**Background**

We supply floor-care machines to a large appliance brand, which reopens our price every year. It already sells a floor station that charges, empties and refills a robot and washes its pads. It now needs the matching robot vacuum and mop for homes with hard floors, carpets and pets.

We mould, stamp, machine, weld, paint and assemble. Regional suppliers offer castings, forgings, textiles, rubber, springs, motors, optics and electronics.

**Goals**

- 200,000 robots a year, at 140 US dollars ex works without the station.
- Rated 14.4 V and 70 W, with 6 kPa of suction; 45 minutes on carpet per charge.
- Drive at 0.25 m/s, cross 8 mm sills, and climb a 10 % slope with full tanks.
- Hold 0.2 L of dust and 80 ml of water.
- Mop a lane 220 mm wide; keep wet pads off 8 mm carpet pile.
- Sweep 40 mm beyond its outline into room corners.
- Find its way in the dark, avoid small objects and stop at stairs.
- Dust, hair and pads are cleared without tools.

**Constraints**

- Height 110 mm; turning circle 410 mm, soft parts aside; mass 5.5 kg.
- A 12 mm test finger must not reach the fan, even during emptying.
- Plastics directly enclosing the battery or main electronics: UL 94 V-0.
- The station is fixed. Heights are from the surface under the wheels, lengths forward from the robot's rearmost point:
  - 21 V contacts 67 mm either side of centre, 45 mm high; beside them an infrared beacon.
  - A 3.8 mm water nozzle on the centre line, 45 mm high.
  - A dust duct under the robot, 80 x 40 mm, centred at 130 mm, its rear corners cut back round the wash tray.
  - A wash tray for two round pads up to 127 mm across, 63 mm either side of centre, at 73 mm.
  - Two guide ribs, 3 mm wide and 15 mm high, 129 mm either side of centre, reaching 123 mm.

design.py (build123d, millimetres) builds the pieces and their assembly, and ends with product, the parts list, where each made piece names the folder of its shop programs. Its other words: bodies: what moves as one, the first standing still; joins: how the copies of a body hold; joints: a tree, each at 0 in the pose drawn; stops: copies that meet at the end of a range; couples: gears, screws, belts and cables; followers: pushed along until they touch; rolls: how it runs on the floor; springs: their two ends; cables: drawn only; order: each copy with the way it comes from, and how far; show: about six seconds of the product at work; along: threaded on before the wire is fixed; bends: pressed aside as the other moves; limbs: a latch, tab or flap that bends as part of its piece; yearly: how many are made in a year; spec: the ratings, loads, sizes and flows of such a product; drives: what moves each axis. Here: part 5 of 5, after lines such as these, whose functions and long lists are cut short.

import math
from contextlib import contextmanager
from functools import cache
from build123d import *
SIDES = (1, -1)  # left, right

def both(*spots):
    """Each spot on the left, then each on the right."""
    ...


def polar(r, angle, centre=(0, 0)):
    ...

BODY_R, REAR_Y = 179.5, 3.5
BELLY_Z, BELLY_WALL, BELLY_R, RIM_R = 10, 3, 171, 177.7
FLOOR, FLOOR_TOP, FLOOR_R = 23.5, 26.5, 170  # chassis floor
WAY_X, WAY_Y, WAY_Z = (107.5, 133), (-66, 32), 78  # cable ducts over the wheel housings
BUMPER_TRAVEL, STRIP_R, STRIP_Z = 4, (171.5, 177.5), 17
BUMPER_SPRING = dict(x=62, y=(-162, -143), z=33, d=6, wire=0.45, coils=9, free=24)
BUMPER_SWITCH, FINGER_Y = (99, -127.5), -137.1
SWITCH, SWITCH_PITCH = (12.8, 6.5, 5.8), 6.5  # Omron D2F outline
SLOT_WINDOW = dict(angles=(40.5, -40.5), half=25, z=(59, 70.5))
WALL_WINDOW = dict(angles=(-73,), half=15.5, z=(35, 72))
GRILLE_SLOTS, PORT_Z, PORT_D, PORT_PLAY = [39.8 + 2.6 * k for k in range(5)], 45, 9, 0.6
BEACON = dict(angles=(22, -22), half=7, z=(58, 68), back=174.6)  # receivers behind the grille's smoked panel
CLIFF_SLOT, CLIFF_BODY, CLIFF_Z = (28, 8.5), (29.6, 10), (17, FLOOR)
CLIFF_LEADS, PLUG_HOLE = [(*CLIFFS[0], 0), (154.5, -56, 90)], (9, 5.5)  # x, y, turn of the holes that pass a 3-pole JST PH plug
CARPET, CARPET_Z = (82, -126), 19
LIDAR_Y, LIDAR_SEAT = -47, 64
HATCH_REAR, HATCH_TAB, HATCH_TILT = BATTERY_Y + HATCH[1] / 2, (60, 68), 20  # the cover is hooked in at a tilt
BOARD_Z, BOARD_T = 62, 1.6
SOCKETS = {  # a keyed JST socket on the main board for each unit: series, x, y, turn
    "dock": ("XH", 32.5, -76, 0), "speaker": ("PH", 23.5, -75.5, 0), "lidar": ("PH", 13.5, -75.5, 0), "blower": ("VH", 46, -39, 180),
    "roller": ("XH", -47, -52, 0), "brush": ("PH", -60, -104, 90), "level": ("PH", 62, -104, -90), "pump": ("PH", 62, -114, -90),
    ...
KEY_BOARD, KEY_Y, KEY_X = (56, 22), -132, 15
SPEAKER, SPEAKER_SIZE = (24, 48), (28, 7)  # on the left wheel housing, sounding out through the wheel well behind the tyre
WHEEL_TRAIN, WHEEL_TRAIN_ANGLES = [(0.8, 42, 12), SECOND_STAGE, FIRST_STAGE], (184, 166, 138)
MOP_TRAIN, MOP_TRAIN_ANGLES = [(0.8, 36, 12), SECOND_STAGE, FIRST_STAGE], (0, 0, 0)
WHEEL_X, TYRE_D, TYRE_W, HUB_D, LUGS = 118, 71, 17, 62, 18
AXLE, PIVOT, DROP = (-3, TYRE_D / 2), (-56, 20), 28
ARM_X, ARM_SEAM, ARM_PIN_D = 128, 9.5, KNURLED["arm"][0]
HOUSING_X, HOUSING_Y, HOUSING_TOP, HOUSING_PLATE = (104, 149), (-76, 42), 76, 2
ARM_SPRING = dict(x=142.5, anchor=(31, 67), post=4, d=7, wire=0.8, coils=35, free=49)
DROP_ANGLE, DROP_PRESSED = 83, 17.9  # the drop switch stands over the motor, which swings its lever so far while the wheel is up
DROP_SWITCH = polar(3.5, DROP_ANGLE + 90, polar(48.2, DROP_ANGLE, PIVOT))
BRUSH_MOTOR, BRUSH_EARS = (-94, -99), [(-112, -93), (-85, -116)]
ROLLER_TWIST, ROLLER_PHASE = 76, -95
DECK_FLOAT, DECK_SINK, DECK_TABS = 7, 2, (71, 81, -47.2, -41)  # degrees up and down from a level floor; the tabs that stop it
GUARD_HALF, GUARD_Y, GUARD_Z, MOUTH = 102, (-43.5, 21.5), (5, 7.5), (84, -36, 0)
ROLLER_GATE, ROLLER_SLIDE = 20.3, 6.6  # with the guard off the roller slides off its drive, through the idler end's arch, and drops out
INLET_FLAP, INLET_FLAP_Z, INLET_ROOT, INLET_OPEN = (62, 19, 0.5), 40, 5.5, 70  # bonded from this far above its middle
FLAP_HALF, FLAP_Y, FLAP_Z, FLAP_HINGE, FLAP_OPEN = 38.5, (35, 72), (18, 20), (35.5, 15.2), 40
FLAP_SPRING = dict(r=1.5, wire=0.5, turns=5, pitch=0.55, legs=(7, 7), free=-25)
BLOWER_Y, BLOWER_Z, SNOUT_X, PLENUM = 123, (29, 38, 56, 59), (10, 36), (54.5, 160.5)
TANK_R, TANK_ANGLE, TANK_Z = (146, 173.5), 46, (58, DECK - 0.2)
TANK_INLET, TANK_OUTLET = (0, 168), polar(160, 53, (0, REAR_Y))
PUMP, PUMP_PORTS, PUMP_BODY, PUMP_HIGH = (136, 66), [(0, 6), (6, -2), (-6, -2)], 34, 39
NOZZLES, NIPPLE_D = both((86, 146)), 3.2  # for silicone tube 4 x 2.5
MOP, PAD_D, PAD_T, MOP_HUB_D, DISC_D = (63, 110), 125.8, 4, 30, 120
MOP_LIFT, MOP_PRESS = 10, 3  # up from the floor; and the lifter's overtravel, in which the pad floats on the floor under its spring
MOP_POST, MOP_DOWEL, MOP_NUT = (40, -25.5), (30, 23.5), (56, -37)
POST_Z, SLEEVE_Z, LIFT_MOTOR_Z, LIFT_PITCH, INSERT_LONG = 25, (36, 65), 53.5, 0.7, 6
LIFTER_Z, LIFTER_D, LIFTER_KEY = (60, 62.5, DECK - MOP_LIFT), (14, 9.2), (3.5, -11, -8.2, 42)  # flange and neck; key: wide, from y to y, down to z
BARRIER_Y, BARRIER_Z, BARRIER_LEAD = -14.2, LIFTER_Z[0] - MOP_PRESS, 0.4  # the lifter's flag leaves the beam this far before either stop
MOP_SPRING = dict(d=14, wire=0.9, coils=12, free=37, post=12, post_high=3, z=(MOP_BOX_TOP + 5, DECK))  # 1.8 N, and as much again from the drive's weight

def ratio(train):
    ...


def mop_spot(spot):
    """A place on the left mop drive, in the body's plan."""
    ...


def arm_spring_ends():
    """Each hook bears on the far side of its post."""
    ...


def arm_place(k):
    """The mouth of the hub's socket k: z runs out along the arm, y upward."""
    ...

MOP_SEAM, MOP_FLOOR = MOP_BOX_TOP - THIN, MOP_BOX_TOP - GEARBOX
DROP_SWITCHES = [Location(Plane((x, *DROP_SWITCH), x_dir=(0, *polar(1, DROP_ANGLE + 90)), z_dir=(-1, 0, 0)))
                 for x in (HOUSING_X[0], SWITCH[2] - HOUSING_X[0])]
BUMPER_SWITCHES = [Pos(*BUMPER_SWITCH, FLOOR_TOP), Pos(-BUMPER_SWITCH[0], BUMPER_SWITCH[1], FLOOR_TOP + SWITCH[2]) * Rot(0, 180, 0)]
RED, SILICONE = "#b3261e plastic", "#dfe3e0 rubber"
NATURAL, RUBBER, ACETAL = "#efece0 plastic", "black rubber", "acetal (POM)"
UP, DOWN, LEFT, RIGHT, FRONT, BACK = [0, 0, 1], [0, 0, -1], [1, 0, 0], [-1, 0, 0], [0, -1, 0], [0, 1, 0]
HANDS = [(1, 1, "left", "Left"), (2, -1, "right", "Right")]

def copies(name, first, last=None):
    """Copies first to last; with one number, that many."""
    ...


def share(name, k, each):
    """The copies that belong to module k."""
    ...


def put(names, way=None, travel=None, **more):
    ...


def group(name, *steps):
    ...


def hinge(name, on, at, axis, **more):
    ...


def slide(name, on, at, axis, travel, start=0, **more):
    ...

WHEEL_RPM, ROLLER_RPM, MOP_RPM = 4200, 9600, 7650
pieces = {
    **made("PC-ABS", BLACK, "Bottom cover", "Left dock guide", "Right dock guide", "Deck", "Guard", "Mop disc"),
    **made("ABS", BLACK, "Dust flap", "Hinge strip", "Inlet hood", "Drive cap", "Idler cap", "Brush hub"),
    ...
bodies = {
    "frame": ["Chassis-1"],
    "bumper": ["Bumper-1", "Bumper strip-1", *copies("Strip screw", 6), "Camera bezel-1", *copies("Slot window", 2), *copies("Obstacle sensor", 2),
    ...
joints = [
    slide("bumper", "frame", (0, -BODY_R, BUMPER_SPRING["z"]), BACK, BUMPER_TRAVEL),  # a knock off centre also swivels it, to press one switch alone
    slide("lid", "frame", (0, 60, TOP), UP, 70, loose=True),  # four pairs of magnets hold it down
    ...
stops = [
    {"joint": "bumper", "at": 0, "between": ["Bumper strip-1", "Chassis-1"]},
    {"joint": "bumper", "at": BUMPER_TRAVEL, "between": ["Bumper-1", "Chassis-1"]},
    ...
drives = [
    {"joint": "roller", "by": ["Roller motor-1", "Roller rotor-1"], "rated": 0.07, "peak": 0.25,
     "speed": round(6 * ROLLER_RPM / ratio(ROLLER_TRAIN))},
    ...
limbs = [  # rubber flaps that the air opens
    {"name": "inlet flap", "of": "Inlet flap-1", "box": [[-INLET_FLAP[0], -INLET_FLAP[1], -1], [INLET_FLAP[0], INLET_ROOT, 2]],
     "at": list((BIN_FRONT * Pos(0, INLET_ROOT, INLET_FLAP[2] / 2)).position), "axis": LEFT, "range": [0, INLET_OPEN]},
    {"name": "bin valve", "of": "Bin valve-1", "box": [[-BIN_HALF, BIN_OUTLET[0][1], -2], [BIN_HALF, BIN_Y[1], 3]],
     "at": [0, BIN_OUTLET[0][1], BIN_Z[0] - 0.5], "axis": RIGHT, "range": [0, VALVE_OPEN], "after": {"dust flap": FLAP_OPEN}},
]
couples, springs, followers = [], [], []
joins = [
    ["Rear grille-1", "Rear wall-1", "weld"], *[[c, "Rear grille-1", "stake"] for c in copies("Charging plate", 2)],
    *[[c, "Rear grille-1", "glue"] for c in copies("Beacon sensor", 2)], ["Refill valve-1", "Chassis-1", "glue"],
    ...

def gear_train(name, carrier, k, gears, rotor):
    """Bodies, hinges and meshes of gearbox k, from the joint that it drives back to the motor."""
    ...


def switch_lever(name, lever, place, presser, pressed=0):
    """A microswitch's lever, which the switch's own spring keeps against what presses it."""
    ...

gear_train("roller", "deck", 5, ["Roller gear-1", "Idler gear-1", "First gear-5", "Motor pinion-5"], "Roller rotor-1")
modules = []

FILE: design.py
for k, s, side, Side in HANDS:
    arm, wheel, lift, carriage, mop, lead_screw = (f"{side} {part}" for part in ("arm", "wheel", "mop lift", "mop float", "mop", "lift screw"))
    out, inward, m, nut_spot = [s, 0, 0], [-s, 0, 0], k + 2, both(mop_spot(MOP_NUT))[k - 1]
    case, cover, housing, mop_case = (f"{Side} {part}-1" for part in ("arm case", "arm cover", "wheel housing", "mop case"))
    bodies[arm] = [case, cover, f"Wheel motor-{k}", *share("Arm screw", k, 5), *share("Bush", k, 2), *share("Gear pin", k, 2),
                   *share("Motor screw", k, 2)]
    bodies[wheel] = [f"{part}-{k}" for part in ("Tyre", "Wheel hub", "Axle", "Wheel gear", "Wheel screw")]
    bodies[lift] = [f"Lifter-{k}", f"Lift nut-{k}"]
    bodies[carriage] = [mop_case, *[f"{part}-{k}" for part in ("Mop lid", "Mop motor", "Lower bearing outer", "Upper bearing outer", "Spindle seal")],
                        *share("Mop screw", k, 3), *share("Bush", m, 2), *share("Gear pin", m, 2), *share("Motor screw", m, 2)]
    bodies[mop] = [f"{part}-{k}" for part in ("Mop spindle", "Lower bearing inner", "Upper bearing inner", "Spindle magnet", "Mop disc",
                                              "Hook tape", "Loop tape", "Pad filling", "Mop pad")] + [f"Stub pin-{k + 1}"]
    bodies[lead_screw] = [f"Lift screw-{k}"]
    joints += [
        hinge(arm, "frame", (s * (ARM_X + ARM_SEAM / 2), *PIVOT), RIGHT, range=[0, DROP], lifted=True),
        hinge(wheel, arm, (s * WHEEL_X, *AXLE), LEFT),
        slide(lift, "frame", (*nut_spot, LIFTER_Z[0]), UP, MOP_LIFT, -MOP_PRESS),
        slide(carriage, lift, (*nut_spot, LIFTER_Z[1]), UP, MOP_LIFT),
        hinge(mop, carriage, (s * MOP[0], MOP[1], MOP_FLOOR), UP),
        hinge(lead_screw, "frame", (*nut_spot, LIFT_MOTOR_Z), UP),
    ]
    switch_lever(f"{side} bumper lever", f"Bumper switch lever-{k}", BUMPER_SWITCHES[k - 1], "Bumper-1")
    switch_lever(f"{side} drop lever", f"Drop switch lever-{k}", DROP_SWITCHES[k - 1], f"Wheel motor-{k}", DROP_PRESSED)
    gear_train(wheel, arm, k, [f"Wheel gear-{k}", f"Second gear-{k}", f"First gear-{k}", f"Motor pinion-{k}"], f"Wheel rotor-{k}")
    gear_train(mop, carriage, m, [f"Mop spindle-{k}", f"Second gear-{m}", f"First gear-{m}", f"Motor pinion-{m}"], f"Mop rotor-{k}")
    couples.append({"follows": lead_screw, "drive": lift, "ratio": -360 / LIFT_PITCH, "between": [f"Lift screw-{k}", f"Lift nut-{k}"]})
    stops += [{"joint": arm, "at": at, "between": [cover, f"Housing plate-{k}"]} for at in (0, DROP)]
    stops += [{"joint": lift, "at": at, "between": [f"Lifter-{k}", other]} for at, other in ((-MOP_PRESS, "Chassis-1"), (MOP_LIFT, "Top frame-1"))]
    stops += [{"joint": carriage, "at": at, "between": [mop_case, other]} for at, other in ((0, f"Lifter-{k}"), (MOP_LIFT, "Top frame-1"))]
    drives += [
        {"joint": wheel, "by": [f"Wheel motor-{k}", f"Wheel rotor-{k}"], "rated": 0.35, "peak": 1.1,
         "speed": round(6 * WHEEL_RPM / ratio(WHEEL_TRAIN))},
        {"joint": mop, "by": [f"Mop motor-{k}", f"Mop rotor-{k}"], "rated": 0.25, "peak": 0.6, "speed": round(6 * MOP_RPM / ratio(MOP_TRAIN))},
        {"joint": lift, "by": [f"Lift motor-{k}", f"Lift screw-{k}"], "rated": 15, "peak": 45, "speed": 5.8},
    ]
    spring_x, spring_z = s * ARM_SPRING["x"], ARM_SPRING["anchor"][1]
    springs += [
        {"copy": f"Arm spring-{k}", "from": [arm, [spring_x, arm_spring_ends()[0], spring_z]],
         "to": ["frame", [spring_x, arm_spring_ends()[1], spring_z]]},
        {"copy": f"Bumper spring-{k}", **{end: [body, [s * BUMPER_SPRING["x"], y, BUMPER_SPRING["z"]]]
                                          for end, body, y in zip(("from", "to"), ("bumper", "frame"), BUMPER_SPRING["y"])}},
        {"copy": f"Mop spring-{k}", **{end: [body, [s * MOP[0], MOP[1], z]]
                                       for end, body, z in zip(("from", "to"), (carriage, "frame"), MOP_SPRING["z"])}},
    ]
    joins += [
        *[[c, case, "press"] for c in share("Bush", k, 2) + share("Gear pin", k, 2)], *[[c, mop_case, "press"] for c in share("Gear pin", m, 2)],
        [f"Wheel gear-{k}", f"Axle-{k}", "press"], [f"Tyre-{k}", f"Wheel hub-{k}", "overmould"], [f"Arm pin-{k}", housing, "press"],
        *[[mop_case, c, "stake"] for c in share("Bush", m, 2)], [f"Spindle seal-{k}", mop_case, "press"],
        [f"Lift nut-{k}", f"Lifter-{k}", "press"],  # a knurled insert, set with heat
        [f"Upper bearing outer-{k}", f"Mop lid-{k}", "glue"], [f"Lower bearing outer-{k}", mop_case, "glue"],
        *[[f"{part}-{k}", f"Mop spindle-{k}", "press"] for part in ("Lower bearing inner", "Upper bearing inner")],
        [f"Spindle magnet-{k}", f"Mop spindle-{k}", "glue"],
        [f"Mop disc-{k}", f"Stub pin-{k + 1}", "overmould"], [f"Stub pin-{k + 1}", f"Spindle magnet-{k}", "magnet"],
        [f"Mop pad-{k}", f"Pad filling-{k}", "sew"], [f"Loop tape-{k}", f"Pad filling-{k}", "sew"], [f"Hook tape-{k}", f"Mop disc-{k}", "glue"],
    ]
    modules += [
        group(wheel, put(f"Wheel hub-{k}"), put(f"Tyre-{k}", out, 20)),  # the tyre is moulded in place, not pushed on
        group(arm, put(case), put(f"Bush-{2 * k - 1}", inward, 10), put([f"Bush-{2 * k}", *share("Gear pin", k, 2)], out, 22),
              put([f"Wheel motor-{k}", f"Wheel rotor-{k}"], inward, 20), put([f"Motor pinion-{k}", *share("Motor screw", k, 2)], out, 20),
              put(f"First gear-{k}", out, 20), put(f"Second gear-{k}", out, 20), put(f"Axle-{k}", out, 35), put(f"Wheel gear-{k}", out, 15),
              put(cover, out, 15), put(share("Arm screw", k, 5), out, 15), put(f"@{wheel}", inward, 25), put(f"Wheel screw-{k}", inward, 12)),
        group(f"{wheel} module", put(housing), put(f"@{arm}", out, 65), put(f"Arm pin-{k}", out, 45), put(f"Arm spring-{k}", out, 15),
              put(f"Housing plate-{k}", out, 10),
              put(share("Plate screw", k, 3), out, 12), put([f"Drop switch-{k}", f"Drop switch lever-{k}"], inward, 18),
              put(f"Switch screw-{k}", inward, 15), *[put("Speaker-1", inward, 10)] * (s > 0)),
        group(f"{mop} lid", put(f"Mop lid-{k}"), put([f"Mop motor-{k}", f"Mop rotor-{k}"], UP, 15),
              put([f"Motor pinion-{m}", *share("Motor screw", m, 2)], DOWN, 22), put([f"Upper bearing inner-{k}", f"Upper bearing outer-{k}"], DOWN, 25)),
        group(f"{mop} drive", put(mop_case), put([f"Lower bearing inner-{k}", f"Lower bearing outer-{k}"], UP, 25), put(f"Bush-{2 * m}", UP, 12),
              put(f"Bush-{2 * m - 1}", DOWN, 25), put([*share("Gear pin", m, 2), f"Mop spindle-{k}"], UP, 30), put(f"Second gear-{m}", UP, 25),
              put(f"First gear-{m}", UP, 25), put(f"@{mop} lid", UP, 30), put(share("Mop screw", k, 3), UP, 30),
              put(f"Spindle seal-{k}", DOWN, 10), put(f"Spindle magnet-{k}", DOWN, 20)),
        group(lift, put(f"Lifter-{k}"), put(f"Lift nut-{k}", DOWN, 30)),
        group(f"{mop} pad", put(f"Pad filling-{k}"), put(f"Mop pad-{k}", DOWN, 10), put([f"Loop tape-{k}", f"Hook tape-{k}"], UP, 10)),
        group(f"{mop} disc", put(f"Stub pin-{k + 1}"), put(f"Mop disc-{k}", DOWN, 20),  # the disc is moulded round the pin, not pushed on
              put(f"@{mop} pad", DOWN, 10)),
    ]

flap_leg_x = FLAP_SPRING["turns"] * FLAP_SPRING["pitch"] / 2
springs.append({"copy": "Flap spring-1", "from": ["frame", [flap_leg_x, FLAP_HINGE[0] - FLAP_SPRING["legs"][1], FLAP_HINGE[1] + FLAP_SPRING["r"]]],
                "to": ["dust flap", [-flap_leg_x, FLAP_HINGE[0] + FLAP_SPRING["legs"][0], FLAP_HINGE[1] + FLAP_SPRING["r"]]]})

order = [
    *modules,
    group("caster", put("Caster body-1"), put("Caster stem-1", UP, 20), put("Caster clip-1", DOWN, 18), put("Caster roller-1", DOWN, 18),
          put("Caster axle-1", RIGHT, 42)),
    group("roller", put("Roller core-1"), put("Drive cap-1", RIGHT, 12), put("Idler cap-1", LEFT, 12), put("Stub pin-1", LEFT, 15),
          *[put([f"Left pile strip-{k}", f"Right pile strip-{k}"], [0, *polar(s, ROLLER_PHASE)], 25) for k, s in enumerate(SIDES, 1)],
          put(["Idler bearing inner-1", "Idler bearing outer-1"], LEFT, 10), put("Bearing block-1", LEFT, 12)),
    group("guard", put("Guard-1"), put("Hair cutter-1", UP, 12), put(["Lip-1", *copies("End pad", 2)], DOWN, 10)),
    group("lock", put("Lock slider-1"), put("Lock pad-1", UP, 10)),
    group("roller drive", put("Roller gear case-1"), put(["Drive bearing inner-1", "Drive bearing outer-1"], RIGHT, 18),
          put(["Roller motor-1", "Roller rotor-1"], LEFT, 15),
          put(["Motor pinion-5", *share("Motor screw", 5, 2), *copies("Roller gear pin", 2), "Roller gear-1"], RIGHT, 28),
          put("First gear-5", RIGHT, 15), put("Idler gear-1", RIGHT, 15),
          put("Roller gear cover-1", RIGHT, 10), put(copies("Gear cover screw", 3), RIGHT, 10)),
    group("deck", put("Deck-1"), put("@roller drive", RIGHT, 25), put(copies("Gear case screw", 2), RIGHT, 15),
          put("@roller", path=[[ROLLER_SLIDE, 0, 0], [0, 0, -45]]), put("@guard", DOWN, 15), put("@lock", DOWN, 15),
          put("Lock bolt-1", path=[[0, 0, 3], [0, 20, 0]])),
    group("flap", put("Hinge strip-1"), put("Dust flap-1", UP, 12), put("Flap spring-1", path=[[0, 0, 0.01], [0, 0, 12]]),
          put("Hinge pin-1", LEFT, 60)),
    group("camera", put("Camera housing-1"), put("Camera-1", UP, 10), put(copies("Camera screw", 2), DOWN, 35), put("Camera glass-1", FRONT, 10)),
    group("main board", put("Main board-1"), put("Vision module-1", UP, 15), put("Heat sink-1", UP, 15),
          put(["Main switch-1", "Main switch knob-1"], UP, 15), put("Battery socket-1", DOWN, 15)),
    group("rear wall", put("Rear grille-1"), put(copies("Charging plate", 2), BACK, 12), put(copies("Beacon sensor", 2), FRONT, 20),
          put("Rear wall-1", BACK, 30)),
    group("tank", put("Tank floor-1"), put("Tank-1", UP, 10), put("Tank vent-1", UP, 5), put("Level sensor-1", FRONT, 10)),
    group("hood", put("Inlet hood-1"), put("Hood gasket-1", FRONT, 10)),
    group("top", put("Top frame-1"), put(["Key board-1", *copies("Frame magnet", 4)], UP, 12), put("Front panel-1", UP, 12), put("Turret-1", UP, 12),
          put(copies("Panel screw", 6), DOWN, 60), put("Turret cap-1", UP, 10)),
    group("bumper", put("Bumper-1"), put("Camera bezel-1", FRONT, 12),
          *[put(f"{part}-{k}", [*polar(1, angle + 90), 0], 20) for part in ("Slot window", "Obstacle sensor")
            for k, angle in enumerate(SLOT_WINDOW["angles"], 1)],
          put("Wall window-1", [*polar(1, WALL_WINDOW["angles"][0] + 90), 0], 20)),
    group("side brush", put("Brush hub-1"), put("Brush magnet-1", DOWN, 10),
          *[put(f"{part}-{k + 1}", list(Plane(arm_place(k)).z_dir), 15) for part in ("Brush arm", "Bristle tuft")
            for k in range(3)]),
    group("filter", put("Pleated filter-1"), put("Filter seal-1", BACK, 12)),
    group("bin lid", put("Bin lid-1"), put("Lid seal-1", DOWN, 15)),
    group("bin", put("Bin-1"), put("Bin valve-1", DOWN, 8), put("Inlet flap-1", path=[[0, 5, 0], [0, 0, 55]]), put("@filter", UP, 55),
          put("Foam filter-1", UP, 55), put("@bin lid", UP, 20)),
    group("lid", put("Lid-1"), put(copies("Lid magnet", 4), DOWN, 8)),
    put("Chassis-1"),
    put(["@caster", "Battery pad-1", *copies("Cliff sensor", 4)], DOWN, 45),
    put("Stem clip-1", path=[[-8, 0, 0], [0, 0, 50]]),
    put(["Ballast-1", "Outlet gasket-1", "Carpet sleeve-1", *copies("Guide post", 2), *copies("Guide dowel", 2), *copies("Lift sensor", 2)], UP, 60),
    put(copies("Sensor screw", 3, 4), UP, 60), put(["Carpet sensor-1", *copies("Ballast screw", 4)], DOWN, 20),
    put("@flap", DOWN, 20), put(copies("Hinge screw", 2), DOWN, 15),
    put("@deck", path=[[0, 0, -6], [0, -7, -13], [0, 0, -65]]), put("Bellows-1", path=[[0, 14, 1], [0, 0, 60]]),
    put(["@left wheel module", "@right wheel module"], UP, 85), put(copies("Housing screw", 4), UP, 60),
    put(["Brush motor-1", "Brush shaft-1"], UP, 75), put(copies("Brush motor screw", 2), UP, 60),
    *[put([f"Lift motor-{k}", f"Lift screw-{k}"], DOWN, 75) for k in (1, 2)], put(copies("Lift motor screw", 4), UP, 30),
    put(["@left mop lift", "@right mop lift"], UP, 40),  # the screw is turned into the nut as it comes down
    put(["@left mop drive", "@right mop drive"], UP, 65),
    put(["Blower cushion-1", "Pump-1", "Wall sensor-1", "@camera"], UP, 60), put(copies("Camera housing screw", 2), UP, 60),
    *[put([f"Bumper switch-{k}", f"Bumper switch lever-{k}"], UP, 60) for k in (1, 2)], put(copies("Sensor screw", 2), UP, 60),
    put(["Blower-1", "Impeller-1"], UP, 60), put(["Blower collar-1", *copies("Exhaust foam", 2)], UP, 60), put("@hood", UP, 25),
    put(copies("Hood screw", 2), UP, 25),
    put("@main board", UP, 30), put(["Lidar base-1", "Lidar head-1"], UP, 25), put(copies("Board screw", 8) + copies("Lidar screw", 3), UP, 40),
    put("Refill valve-1", UP, 30), put("Valve seal-1", UP, 8),
    put("@rear wall", BACK, 60), put(copies("Wall screw", 4), DOWN, 25), put("@tank", UP, 40), put(copies("Tank screw", 2), UP, 35),
    put(["Left dock guide-1", "Right dock guide-1"], DOWN, 25), put(copies("Guide screw", 4), UP, 70),
    put(copies("Bumper spring", 2), FRONT, 30), put("@bumper", FRONT, 60), put("Bumper strip-1", DOWN, 25), put(copies("Strip screw", 6), DOWN, 25),
    put(copies("Mop spring", 2), UP, 35),  # every lead is plugged in before the top closes over the board
    put("@top", UP, 75), put(copies("Frame screw", 4), DOWN, 25), put(copies("Top screw", 4), UP, 30),
    put("Bottom cover-1", DOWN, 30), put(copies("Cover screw", 8), DOWN, 30), put("Battery-1", DOWN, 55),
    put("Battery cover-1", DOWN, 30, turn={"at": [0, HATCH_REAR, BELLY_Z], "axis": LEFT, "angle": HATCH_TILT}), put(copies("Battery screw", 2), DOWN, 20),
    put(["@side brush", "@left mop disc"], DOWN, 35), put("@right mop disc", DOWN, 35),
    put("@bin", UP, 65), put("@lid", UP, 25),
]


def lead(d, corners, end="frame", finish=RUBBER):
    """A cable along straight runs with rounded corners; its far end lies on the body named."""
    points, through = [Vector(corner) for corner in corners], []
    for k, (start, stop) in enumerate(zip(points, points[1:])):
        way, last = (stop - start).normalized(), k == len(points) - 2
        bend = min(4 * d, (stop - start).length * (0.9 if k == 0 or last else 0.48))
        for body, spot in (("frame", start + way * bend * (k > 0)), (end if last else "frame", stop - way * bend * (not last))):
            through.append([body, [round(v, 2) for v in spot], [round(v, 3) for v in way]])
    return {"d": d, "finish": finish, "through": through}


def twin(socket, corners, end="frame", d=1, spread=None):
    """A red and a black core from two neighbouring pins of a socket, side by side; spread parts their far ends."""
    (name, along, rise), beside = socket, Vector(0.45 * d, 0.45 * d, 0)
    shifts = [beside] * (len(corners) - 2) + [Vector(spread) if spread else beside] * 2
    core = lambda s: plug(name, along + s, rise) + [Vector(corner) + shift * s for corner, shift in zip(corners, shifts)]
    return [lead(d, core(s), end, finish) for s, finish in zip(SIDES, (RUBBER, RED))]


def plug(name, along=0, rise=WAY_Z):
    """From a socket's pin straight up."""
    _, x, y, turn = SOCKETS[name]
    return [(*polar(along, turn, (x, y)), z) for z in (BOARD_Z + BOARD_T, rise)]


def lane(side, k, rear=50):
    """Through the duct over a wheel housing."""
    return [(side * (WAY_X[0] + 2.5 + 3.3 * k), y, WAY_Z) for y in (-73 - 2 * k, rear)]


def mops_at(lift):
    """Both lifters at one height; below 0 they leave the pads standing on the floor."""
    return {f"{side} mop {joint}": value for side in ("left", "right") for joint, value in (("lift", lift), ("float", max(-lift, 0)))}


def on_side(side, *corners):
    return [(side * x, y, z) for x, y, z in corners]


#   VBAT, for the motors, 7 A rated and 14 A at peak: from PACK through a P-FET, which is off unless the controller holds it on. It lets go at a touch of
#   either key (the stop button), a dropped wheel, a cliff or a jam, and in reset; with the main switch off it can't be held on at all.
#   Through the main switch, from the dock or the pack: 3.3 V standby, 0.1 A from an MCP1792, for the controller and the keys; and, off in sleep, 5 V, 3 A
#   from a TPS5430 for vision module, camera and lidar, with 3.3 V, 0.8 A from an AMS1117 for encoders, sensors and the gyroscope.
# Wheels (six cores with the encoder), lifts, roller and side brush (two cores): a DRV8231A each, which limits the current (1.5, 0.17, 2.9 and 0.5 A) and
#   reports it to the controller; roller and brush also have a PTC. Mops: VBAT through a PTC, PWM, direction and tacho, five cores; they turn opposite ways.
# A shunt in the pack's line shows the controller the whole robot's draw, which it holds to 70 W by slowing the blower.
# Blower: VBAT through a 7 A fuse and a 10 A plug, PWM and tacho; its power cores are AWG 20. Pump: a PTC, an AO3400A and a free-wheel diode, two cores.
# Each sensor and switch has a socket and a lead of its own; the cliff leads are plugged at both ends, through slots in the chassis.
# The keys' lead, four cores of AWG 28, ends in the only ZH plug, so that it fits neither the camera's socket nor the lidar's, which carry 5 V.
# Lidar (UART), camera (USB) and speaker go to the vision module, all else to the controller.
CORE, SHEATH, HEAVY, TUBE = 1.8, 2.6, 4, 4  # a power core; three to six cores in one sheath; the blower's four; water
PUMP_TOP, NOZZLE_TOP, TUBE_LEVEL = FLOOR_TOP + PUMP_HIGH, 33, 72
inlet, left_outlet, right_outlet = ((PUMP[0] + x, PUMP[1] + y) for x, y in PUMP_PORTS)
cables = [
    *twin(("roller", 0, 77.5), [(-29, -48, 77), (-29, -7, 66), (-50, -7, 66)], "deck", 1.5),
    *twin(("brush", 0, 75), [(*BRUSH_MOTOR, 75), (*BRUSH_MOTOR, 66)]),
    lead(SHEATH, [*plug("lidar", 0, 77), (31, -66, 77), (31, LIDAR_Y, 72), (19.5, LIDAR_Y, 72)]),
    *twin(("speaker", 0, 75), [(26, -62, 75), (26, -15, 74), (84, SPEAKER[0] - 9, 55), (HOUSING_X[0] - SPEAKER_SIZE[1], SPEAKER[0] - 9, 55)]),
    lead(SHEATH, [*plug("camera", 0, 77), (-15, -154, 77), (-15, -154, 70.4)]),
    lead(CORE, [*plug("keys", 0, 75), (-28, -135, 74), (-28, -124, 74), (28, -124, 74), (28, KEY_Y, 76), (0, KEY_Y, 76), (0, KEY_Y, 79.9)]),
    lead(SHEATH, [*plug("level", 0, 75), *lane(1, 0, 96), (91, 113.5, 67), (80.5, 122.6, 67)]),
    *twin(("pump", 0, 75), [(100, -84, 75), *lane(1, 2, 46), (126, 46, 60), (PUMP[0], 46, 42), (PUMP[0], 56, 42)]),
    lead(HEAVY, [(SOCKETS["blower"][1], -24, 68), (SOCKETS["blower"][1], -5, 68), (71.7, 16, 68), (71.7, 80, 68), (66, 93, 69), (42, 102, 69),
                 (31, 112, 69), (31, 112, BLOWER_Z[2])]),
    lead(SHEATH, [*plug("carpet", 0, 74), (70, -130, 74), (*CARPET, 72), (*CARPET, 29)]),
    lead(SHEATH, [*plug("wall", 0, 74), (-100, -119, 72), (-112, -100, 57), (-125, -86, 57), (-149, -81.5, 57), (-156, -72.5, 57),
                  (-157.3, -50.4, 57)]),
    lead(TUBE, [(*TANK_OUTLET, TANK_Z[0] - 6), (*TANK_OUTLET, 40), (108, 117, 40), (119, 101, 40), (119, 101, TUBE_LEVEL), (*inlet, 76),
                (*inlet, PUMP_TOP)], finish=SILICONE),
    lead(TUBE, [(*left_outlet, PUMP_TOP), (*left_outlet, 73.5), (146, 80, 73.5), (121, 90, 73.5), (110.5, 100.5, 66), (72, 117, 66), (50, 134, 66),
                (50, 134, 46), (*NOZZLES[0], 46), (*NOZZLES[0], NOZZLE_TOP)], finish=SILICONE),
    lead(TUBE, [(*right_outlet, PUMP_TOP), (*right_outlet, 74), (124, 86, 77), (112, 101, TUBE_LEVEL), (70, 121, TUBE_LEVEL), (32, 141, TUBE_LEVEL),
                (0, 147.5, TUBE_LEVEL), (-32, 141, TUBE_LEVEL),
                (-50, 134, TUBE_LEVEL), (-50, 134, 46), (*NOZZLES[1], 46), (*NOZZLES[1], NOZZLE_TOP)], finish=SILICONE),
]
for _, s, side, _ in HANDS:
    lift_x, lift_y = mop_spot(MOP_NUT)
    switch_x, switch_y, switch_z = BUMPER_SWITCH[0] - 2.5, BUMPER_SWITCH[1] + 1.5, FLOOR_TOP + SWITCH[2] / 2
    front_cliff, side_cliff = (hole[:2] for hole in CLIFF_LEADS)
    barrier, beacon = (lift_x, lift_y + BARRIER_Y - 5.5), polar(BEACON["back"] + 1.2, 90 - BEACON["angles"][0], (0, REAR_Y))
    cables += [
        lead(SHEATH, [*plug(f"{side} wheel", 0, 73), *on_side(s, (81, -78, 72), (81, -62.5, 48), (95.4, -62.5, 48))], f"{side} arm"),
        *twin((f"{side} drop", 0, 73.5), on_side(s, (101, -42, 73.5), (101, DROP_SWITCH[0], 73.5), (101, DROP_SWITCH[0], DROP_SWITCH[1] + 1.5)),
              spread=(0, 2.5, 0)),
        *twin((f"{side} lift", 0, WAY_Z), [*on_side(s, (84, -73, WAY_Z)), *lane(s, 3, lift_y),
                                           *on_side(s, (123, lift_y, 28.3), (lift_x + 6, lift_y, 28.3), (lift_x + 2, lift_y, LIFT_MOTOR_Z - 24))]),
        lead(SHEATH, [*plug(f"{side} mop"), *lane(s, 4, 47), *on_side(s, (119, 54, 62), (111, 65.8, 62))], f"{side} mop float"),
        lead(SHEATH, [*plug(f"{side} barrier"), *lane(s, 5, 37), *on_side(s, (100, 37, WAY_Z), (*barrier, WAY_Z), (*barrier, BARRIER_Z + SWITCH[2]))]),
        lead(SHEATH, [*plug(f"{side} beacon"), *lane(s, 6, 46), *on_side(s, (116, 78, WAY_Z), (115, 105, WAY_Z), (115, 105, 53.5), (98, 141, 53.5),
                                                                         (63, 156, 53.5), (*beacon, 53.5), (*beacon, BEACON["z"][0]))]),
        lead(CORE, [*plug("dock", 1.25 * s, 76), *on_side(s, (40, -69, 76), (100, -71, 76)), *lane(s, 1, 104),
                    *on_side(s, (113, 106, 49.8), (96, 140, 49.8), (61, 154.5, 49.8), (66.1, 167.1, 49.8))], finish=RED if s > 0 else RUBBER),
        lead(SHEATH, [*plug(f"{side} front cliff", 0, 75), *on_side(s, (*front_cliff, 75), (*front_cliff, CLIFF_Z[1]))]),
        lead(SHEATH, [*plug(f"{side} side cliff", 0, 73), *on_side(s, (100, -119, 66), (112, -100, 52), (125, -86, 52), (149, -82, 52),
                                                                   (155.5, -73, 52), (*side_cliff, 52), (*side_cliff, CLIFF_Z[1]))]),
        lead(SHEATH, [*plug(f"{side} obstacle", 0, 77), *on_side(s, (70, -130, 77), (101, -118, 73), (110.7, -129.6, 65))], "bumper"),
        *twin((f"{side} bumper", 0, 73), on_side(s, (switch_x, switch_y + 4, 70), (switch_x, switch_y + 4, switch_z), (switch_x, switch_y, switch_z)),
              spread=(2.5, 0, 0)),
    ]

product = {
    "name": "Robot vacuum and mop",
    "yearly": 200000,
    "pieces": pieces,
    "bodies": bodies,
    "joins": joins,
    "joints": joints,
    "stops": stops,
    "couples": couples,
    "followers": followers,
    "limbs": limbs,
    "drives": drives,
    "springs": springs,
    "bends": [["Bellows-1", "Bin-1"]],
    "rolls": {"along": FRONT, "wheels": [["left wheel", "Tyre-1"], ["right wheel", "Tyre-2"], ["caster roller", "Caster roller-1"]]},
    "cables": cables,
    "order": order,
    "show": [
        {"move": {**mops_at(-MOP_PRESS), "inlet flap": INLET_OPEN, "lidar": 180, "blower": 360}, "seconds": 0.6},
        {"move": {"roll": 250, "lidar": 720, "blower": 1440, "roller": 1440, "side brush": 720, "left mop": 540, "right mop": -540}, "seconds": 2.2,
         "steady": True},
        {"move": {**mops_at(MOP_LIFT), "lidar": 1080, "blower": 2160, "roller": 2160, "side brush": 1080}, "seconds": 2.3, "steady": True},
        {"move": {"roll": 400, "deck": DECK_FLOAT, "lidar": 1440, "blower": 2880, "roller": 2880, "side brush": 1440}, "seconds": 1.5,
         "steady": True},
        {"move": {"bumper": BUMPER_TRAVEL}, "seconds": 0.3},
        {"move": {"roll": 300, "bumper": 0, "deck": 0, **mops_at(0), "inlet flap": 0, "lidar": 1800}, "seconds": 1.8},
    ],
    "spec": {
        "size": [359, None, 100], "grams": 4800, "volts": 14.4, "watts": 70,
        "flows": [
            {"of": "air", "bar": 0.06, "in": [20, MOUTH[2] - 2, GUARD_Z[0] + 1], "out": [30, BODY_R - 4, PORT_Z], "open": {"inlet flap": INLET_OPEN}},
            {"of": "water", "bar": 0.1, "in": [0, BODY_R - 2, PORT_Z], "out": [*TANK_OUTLET, TANK_Z[0] - 5]},
        ],
    },
}
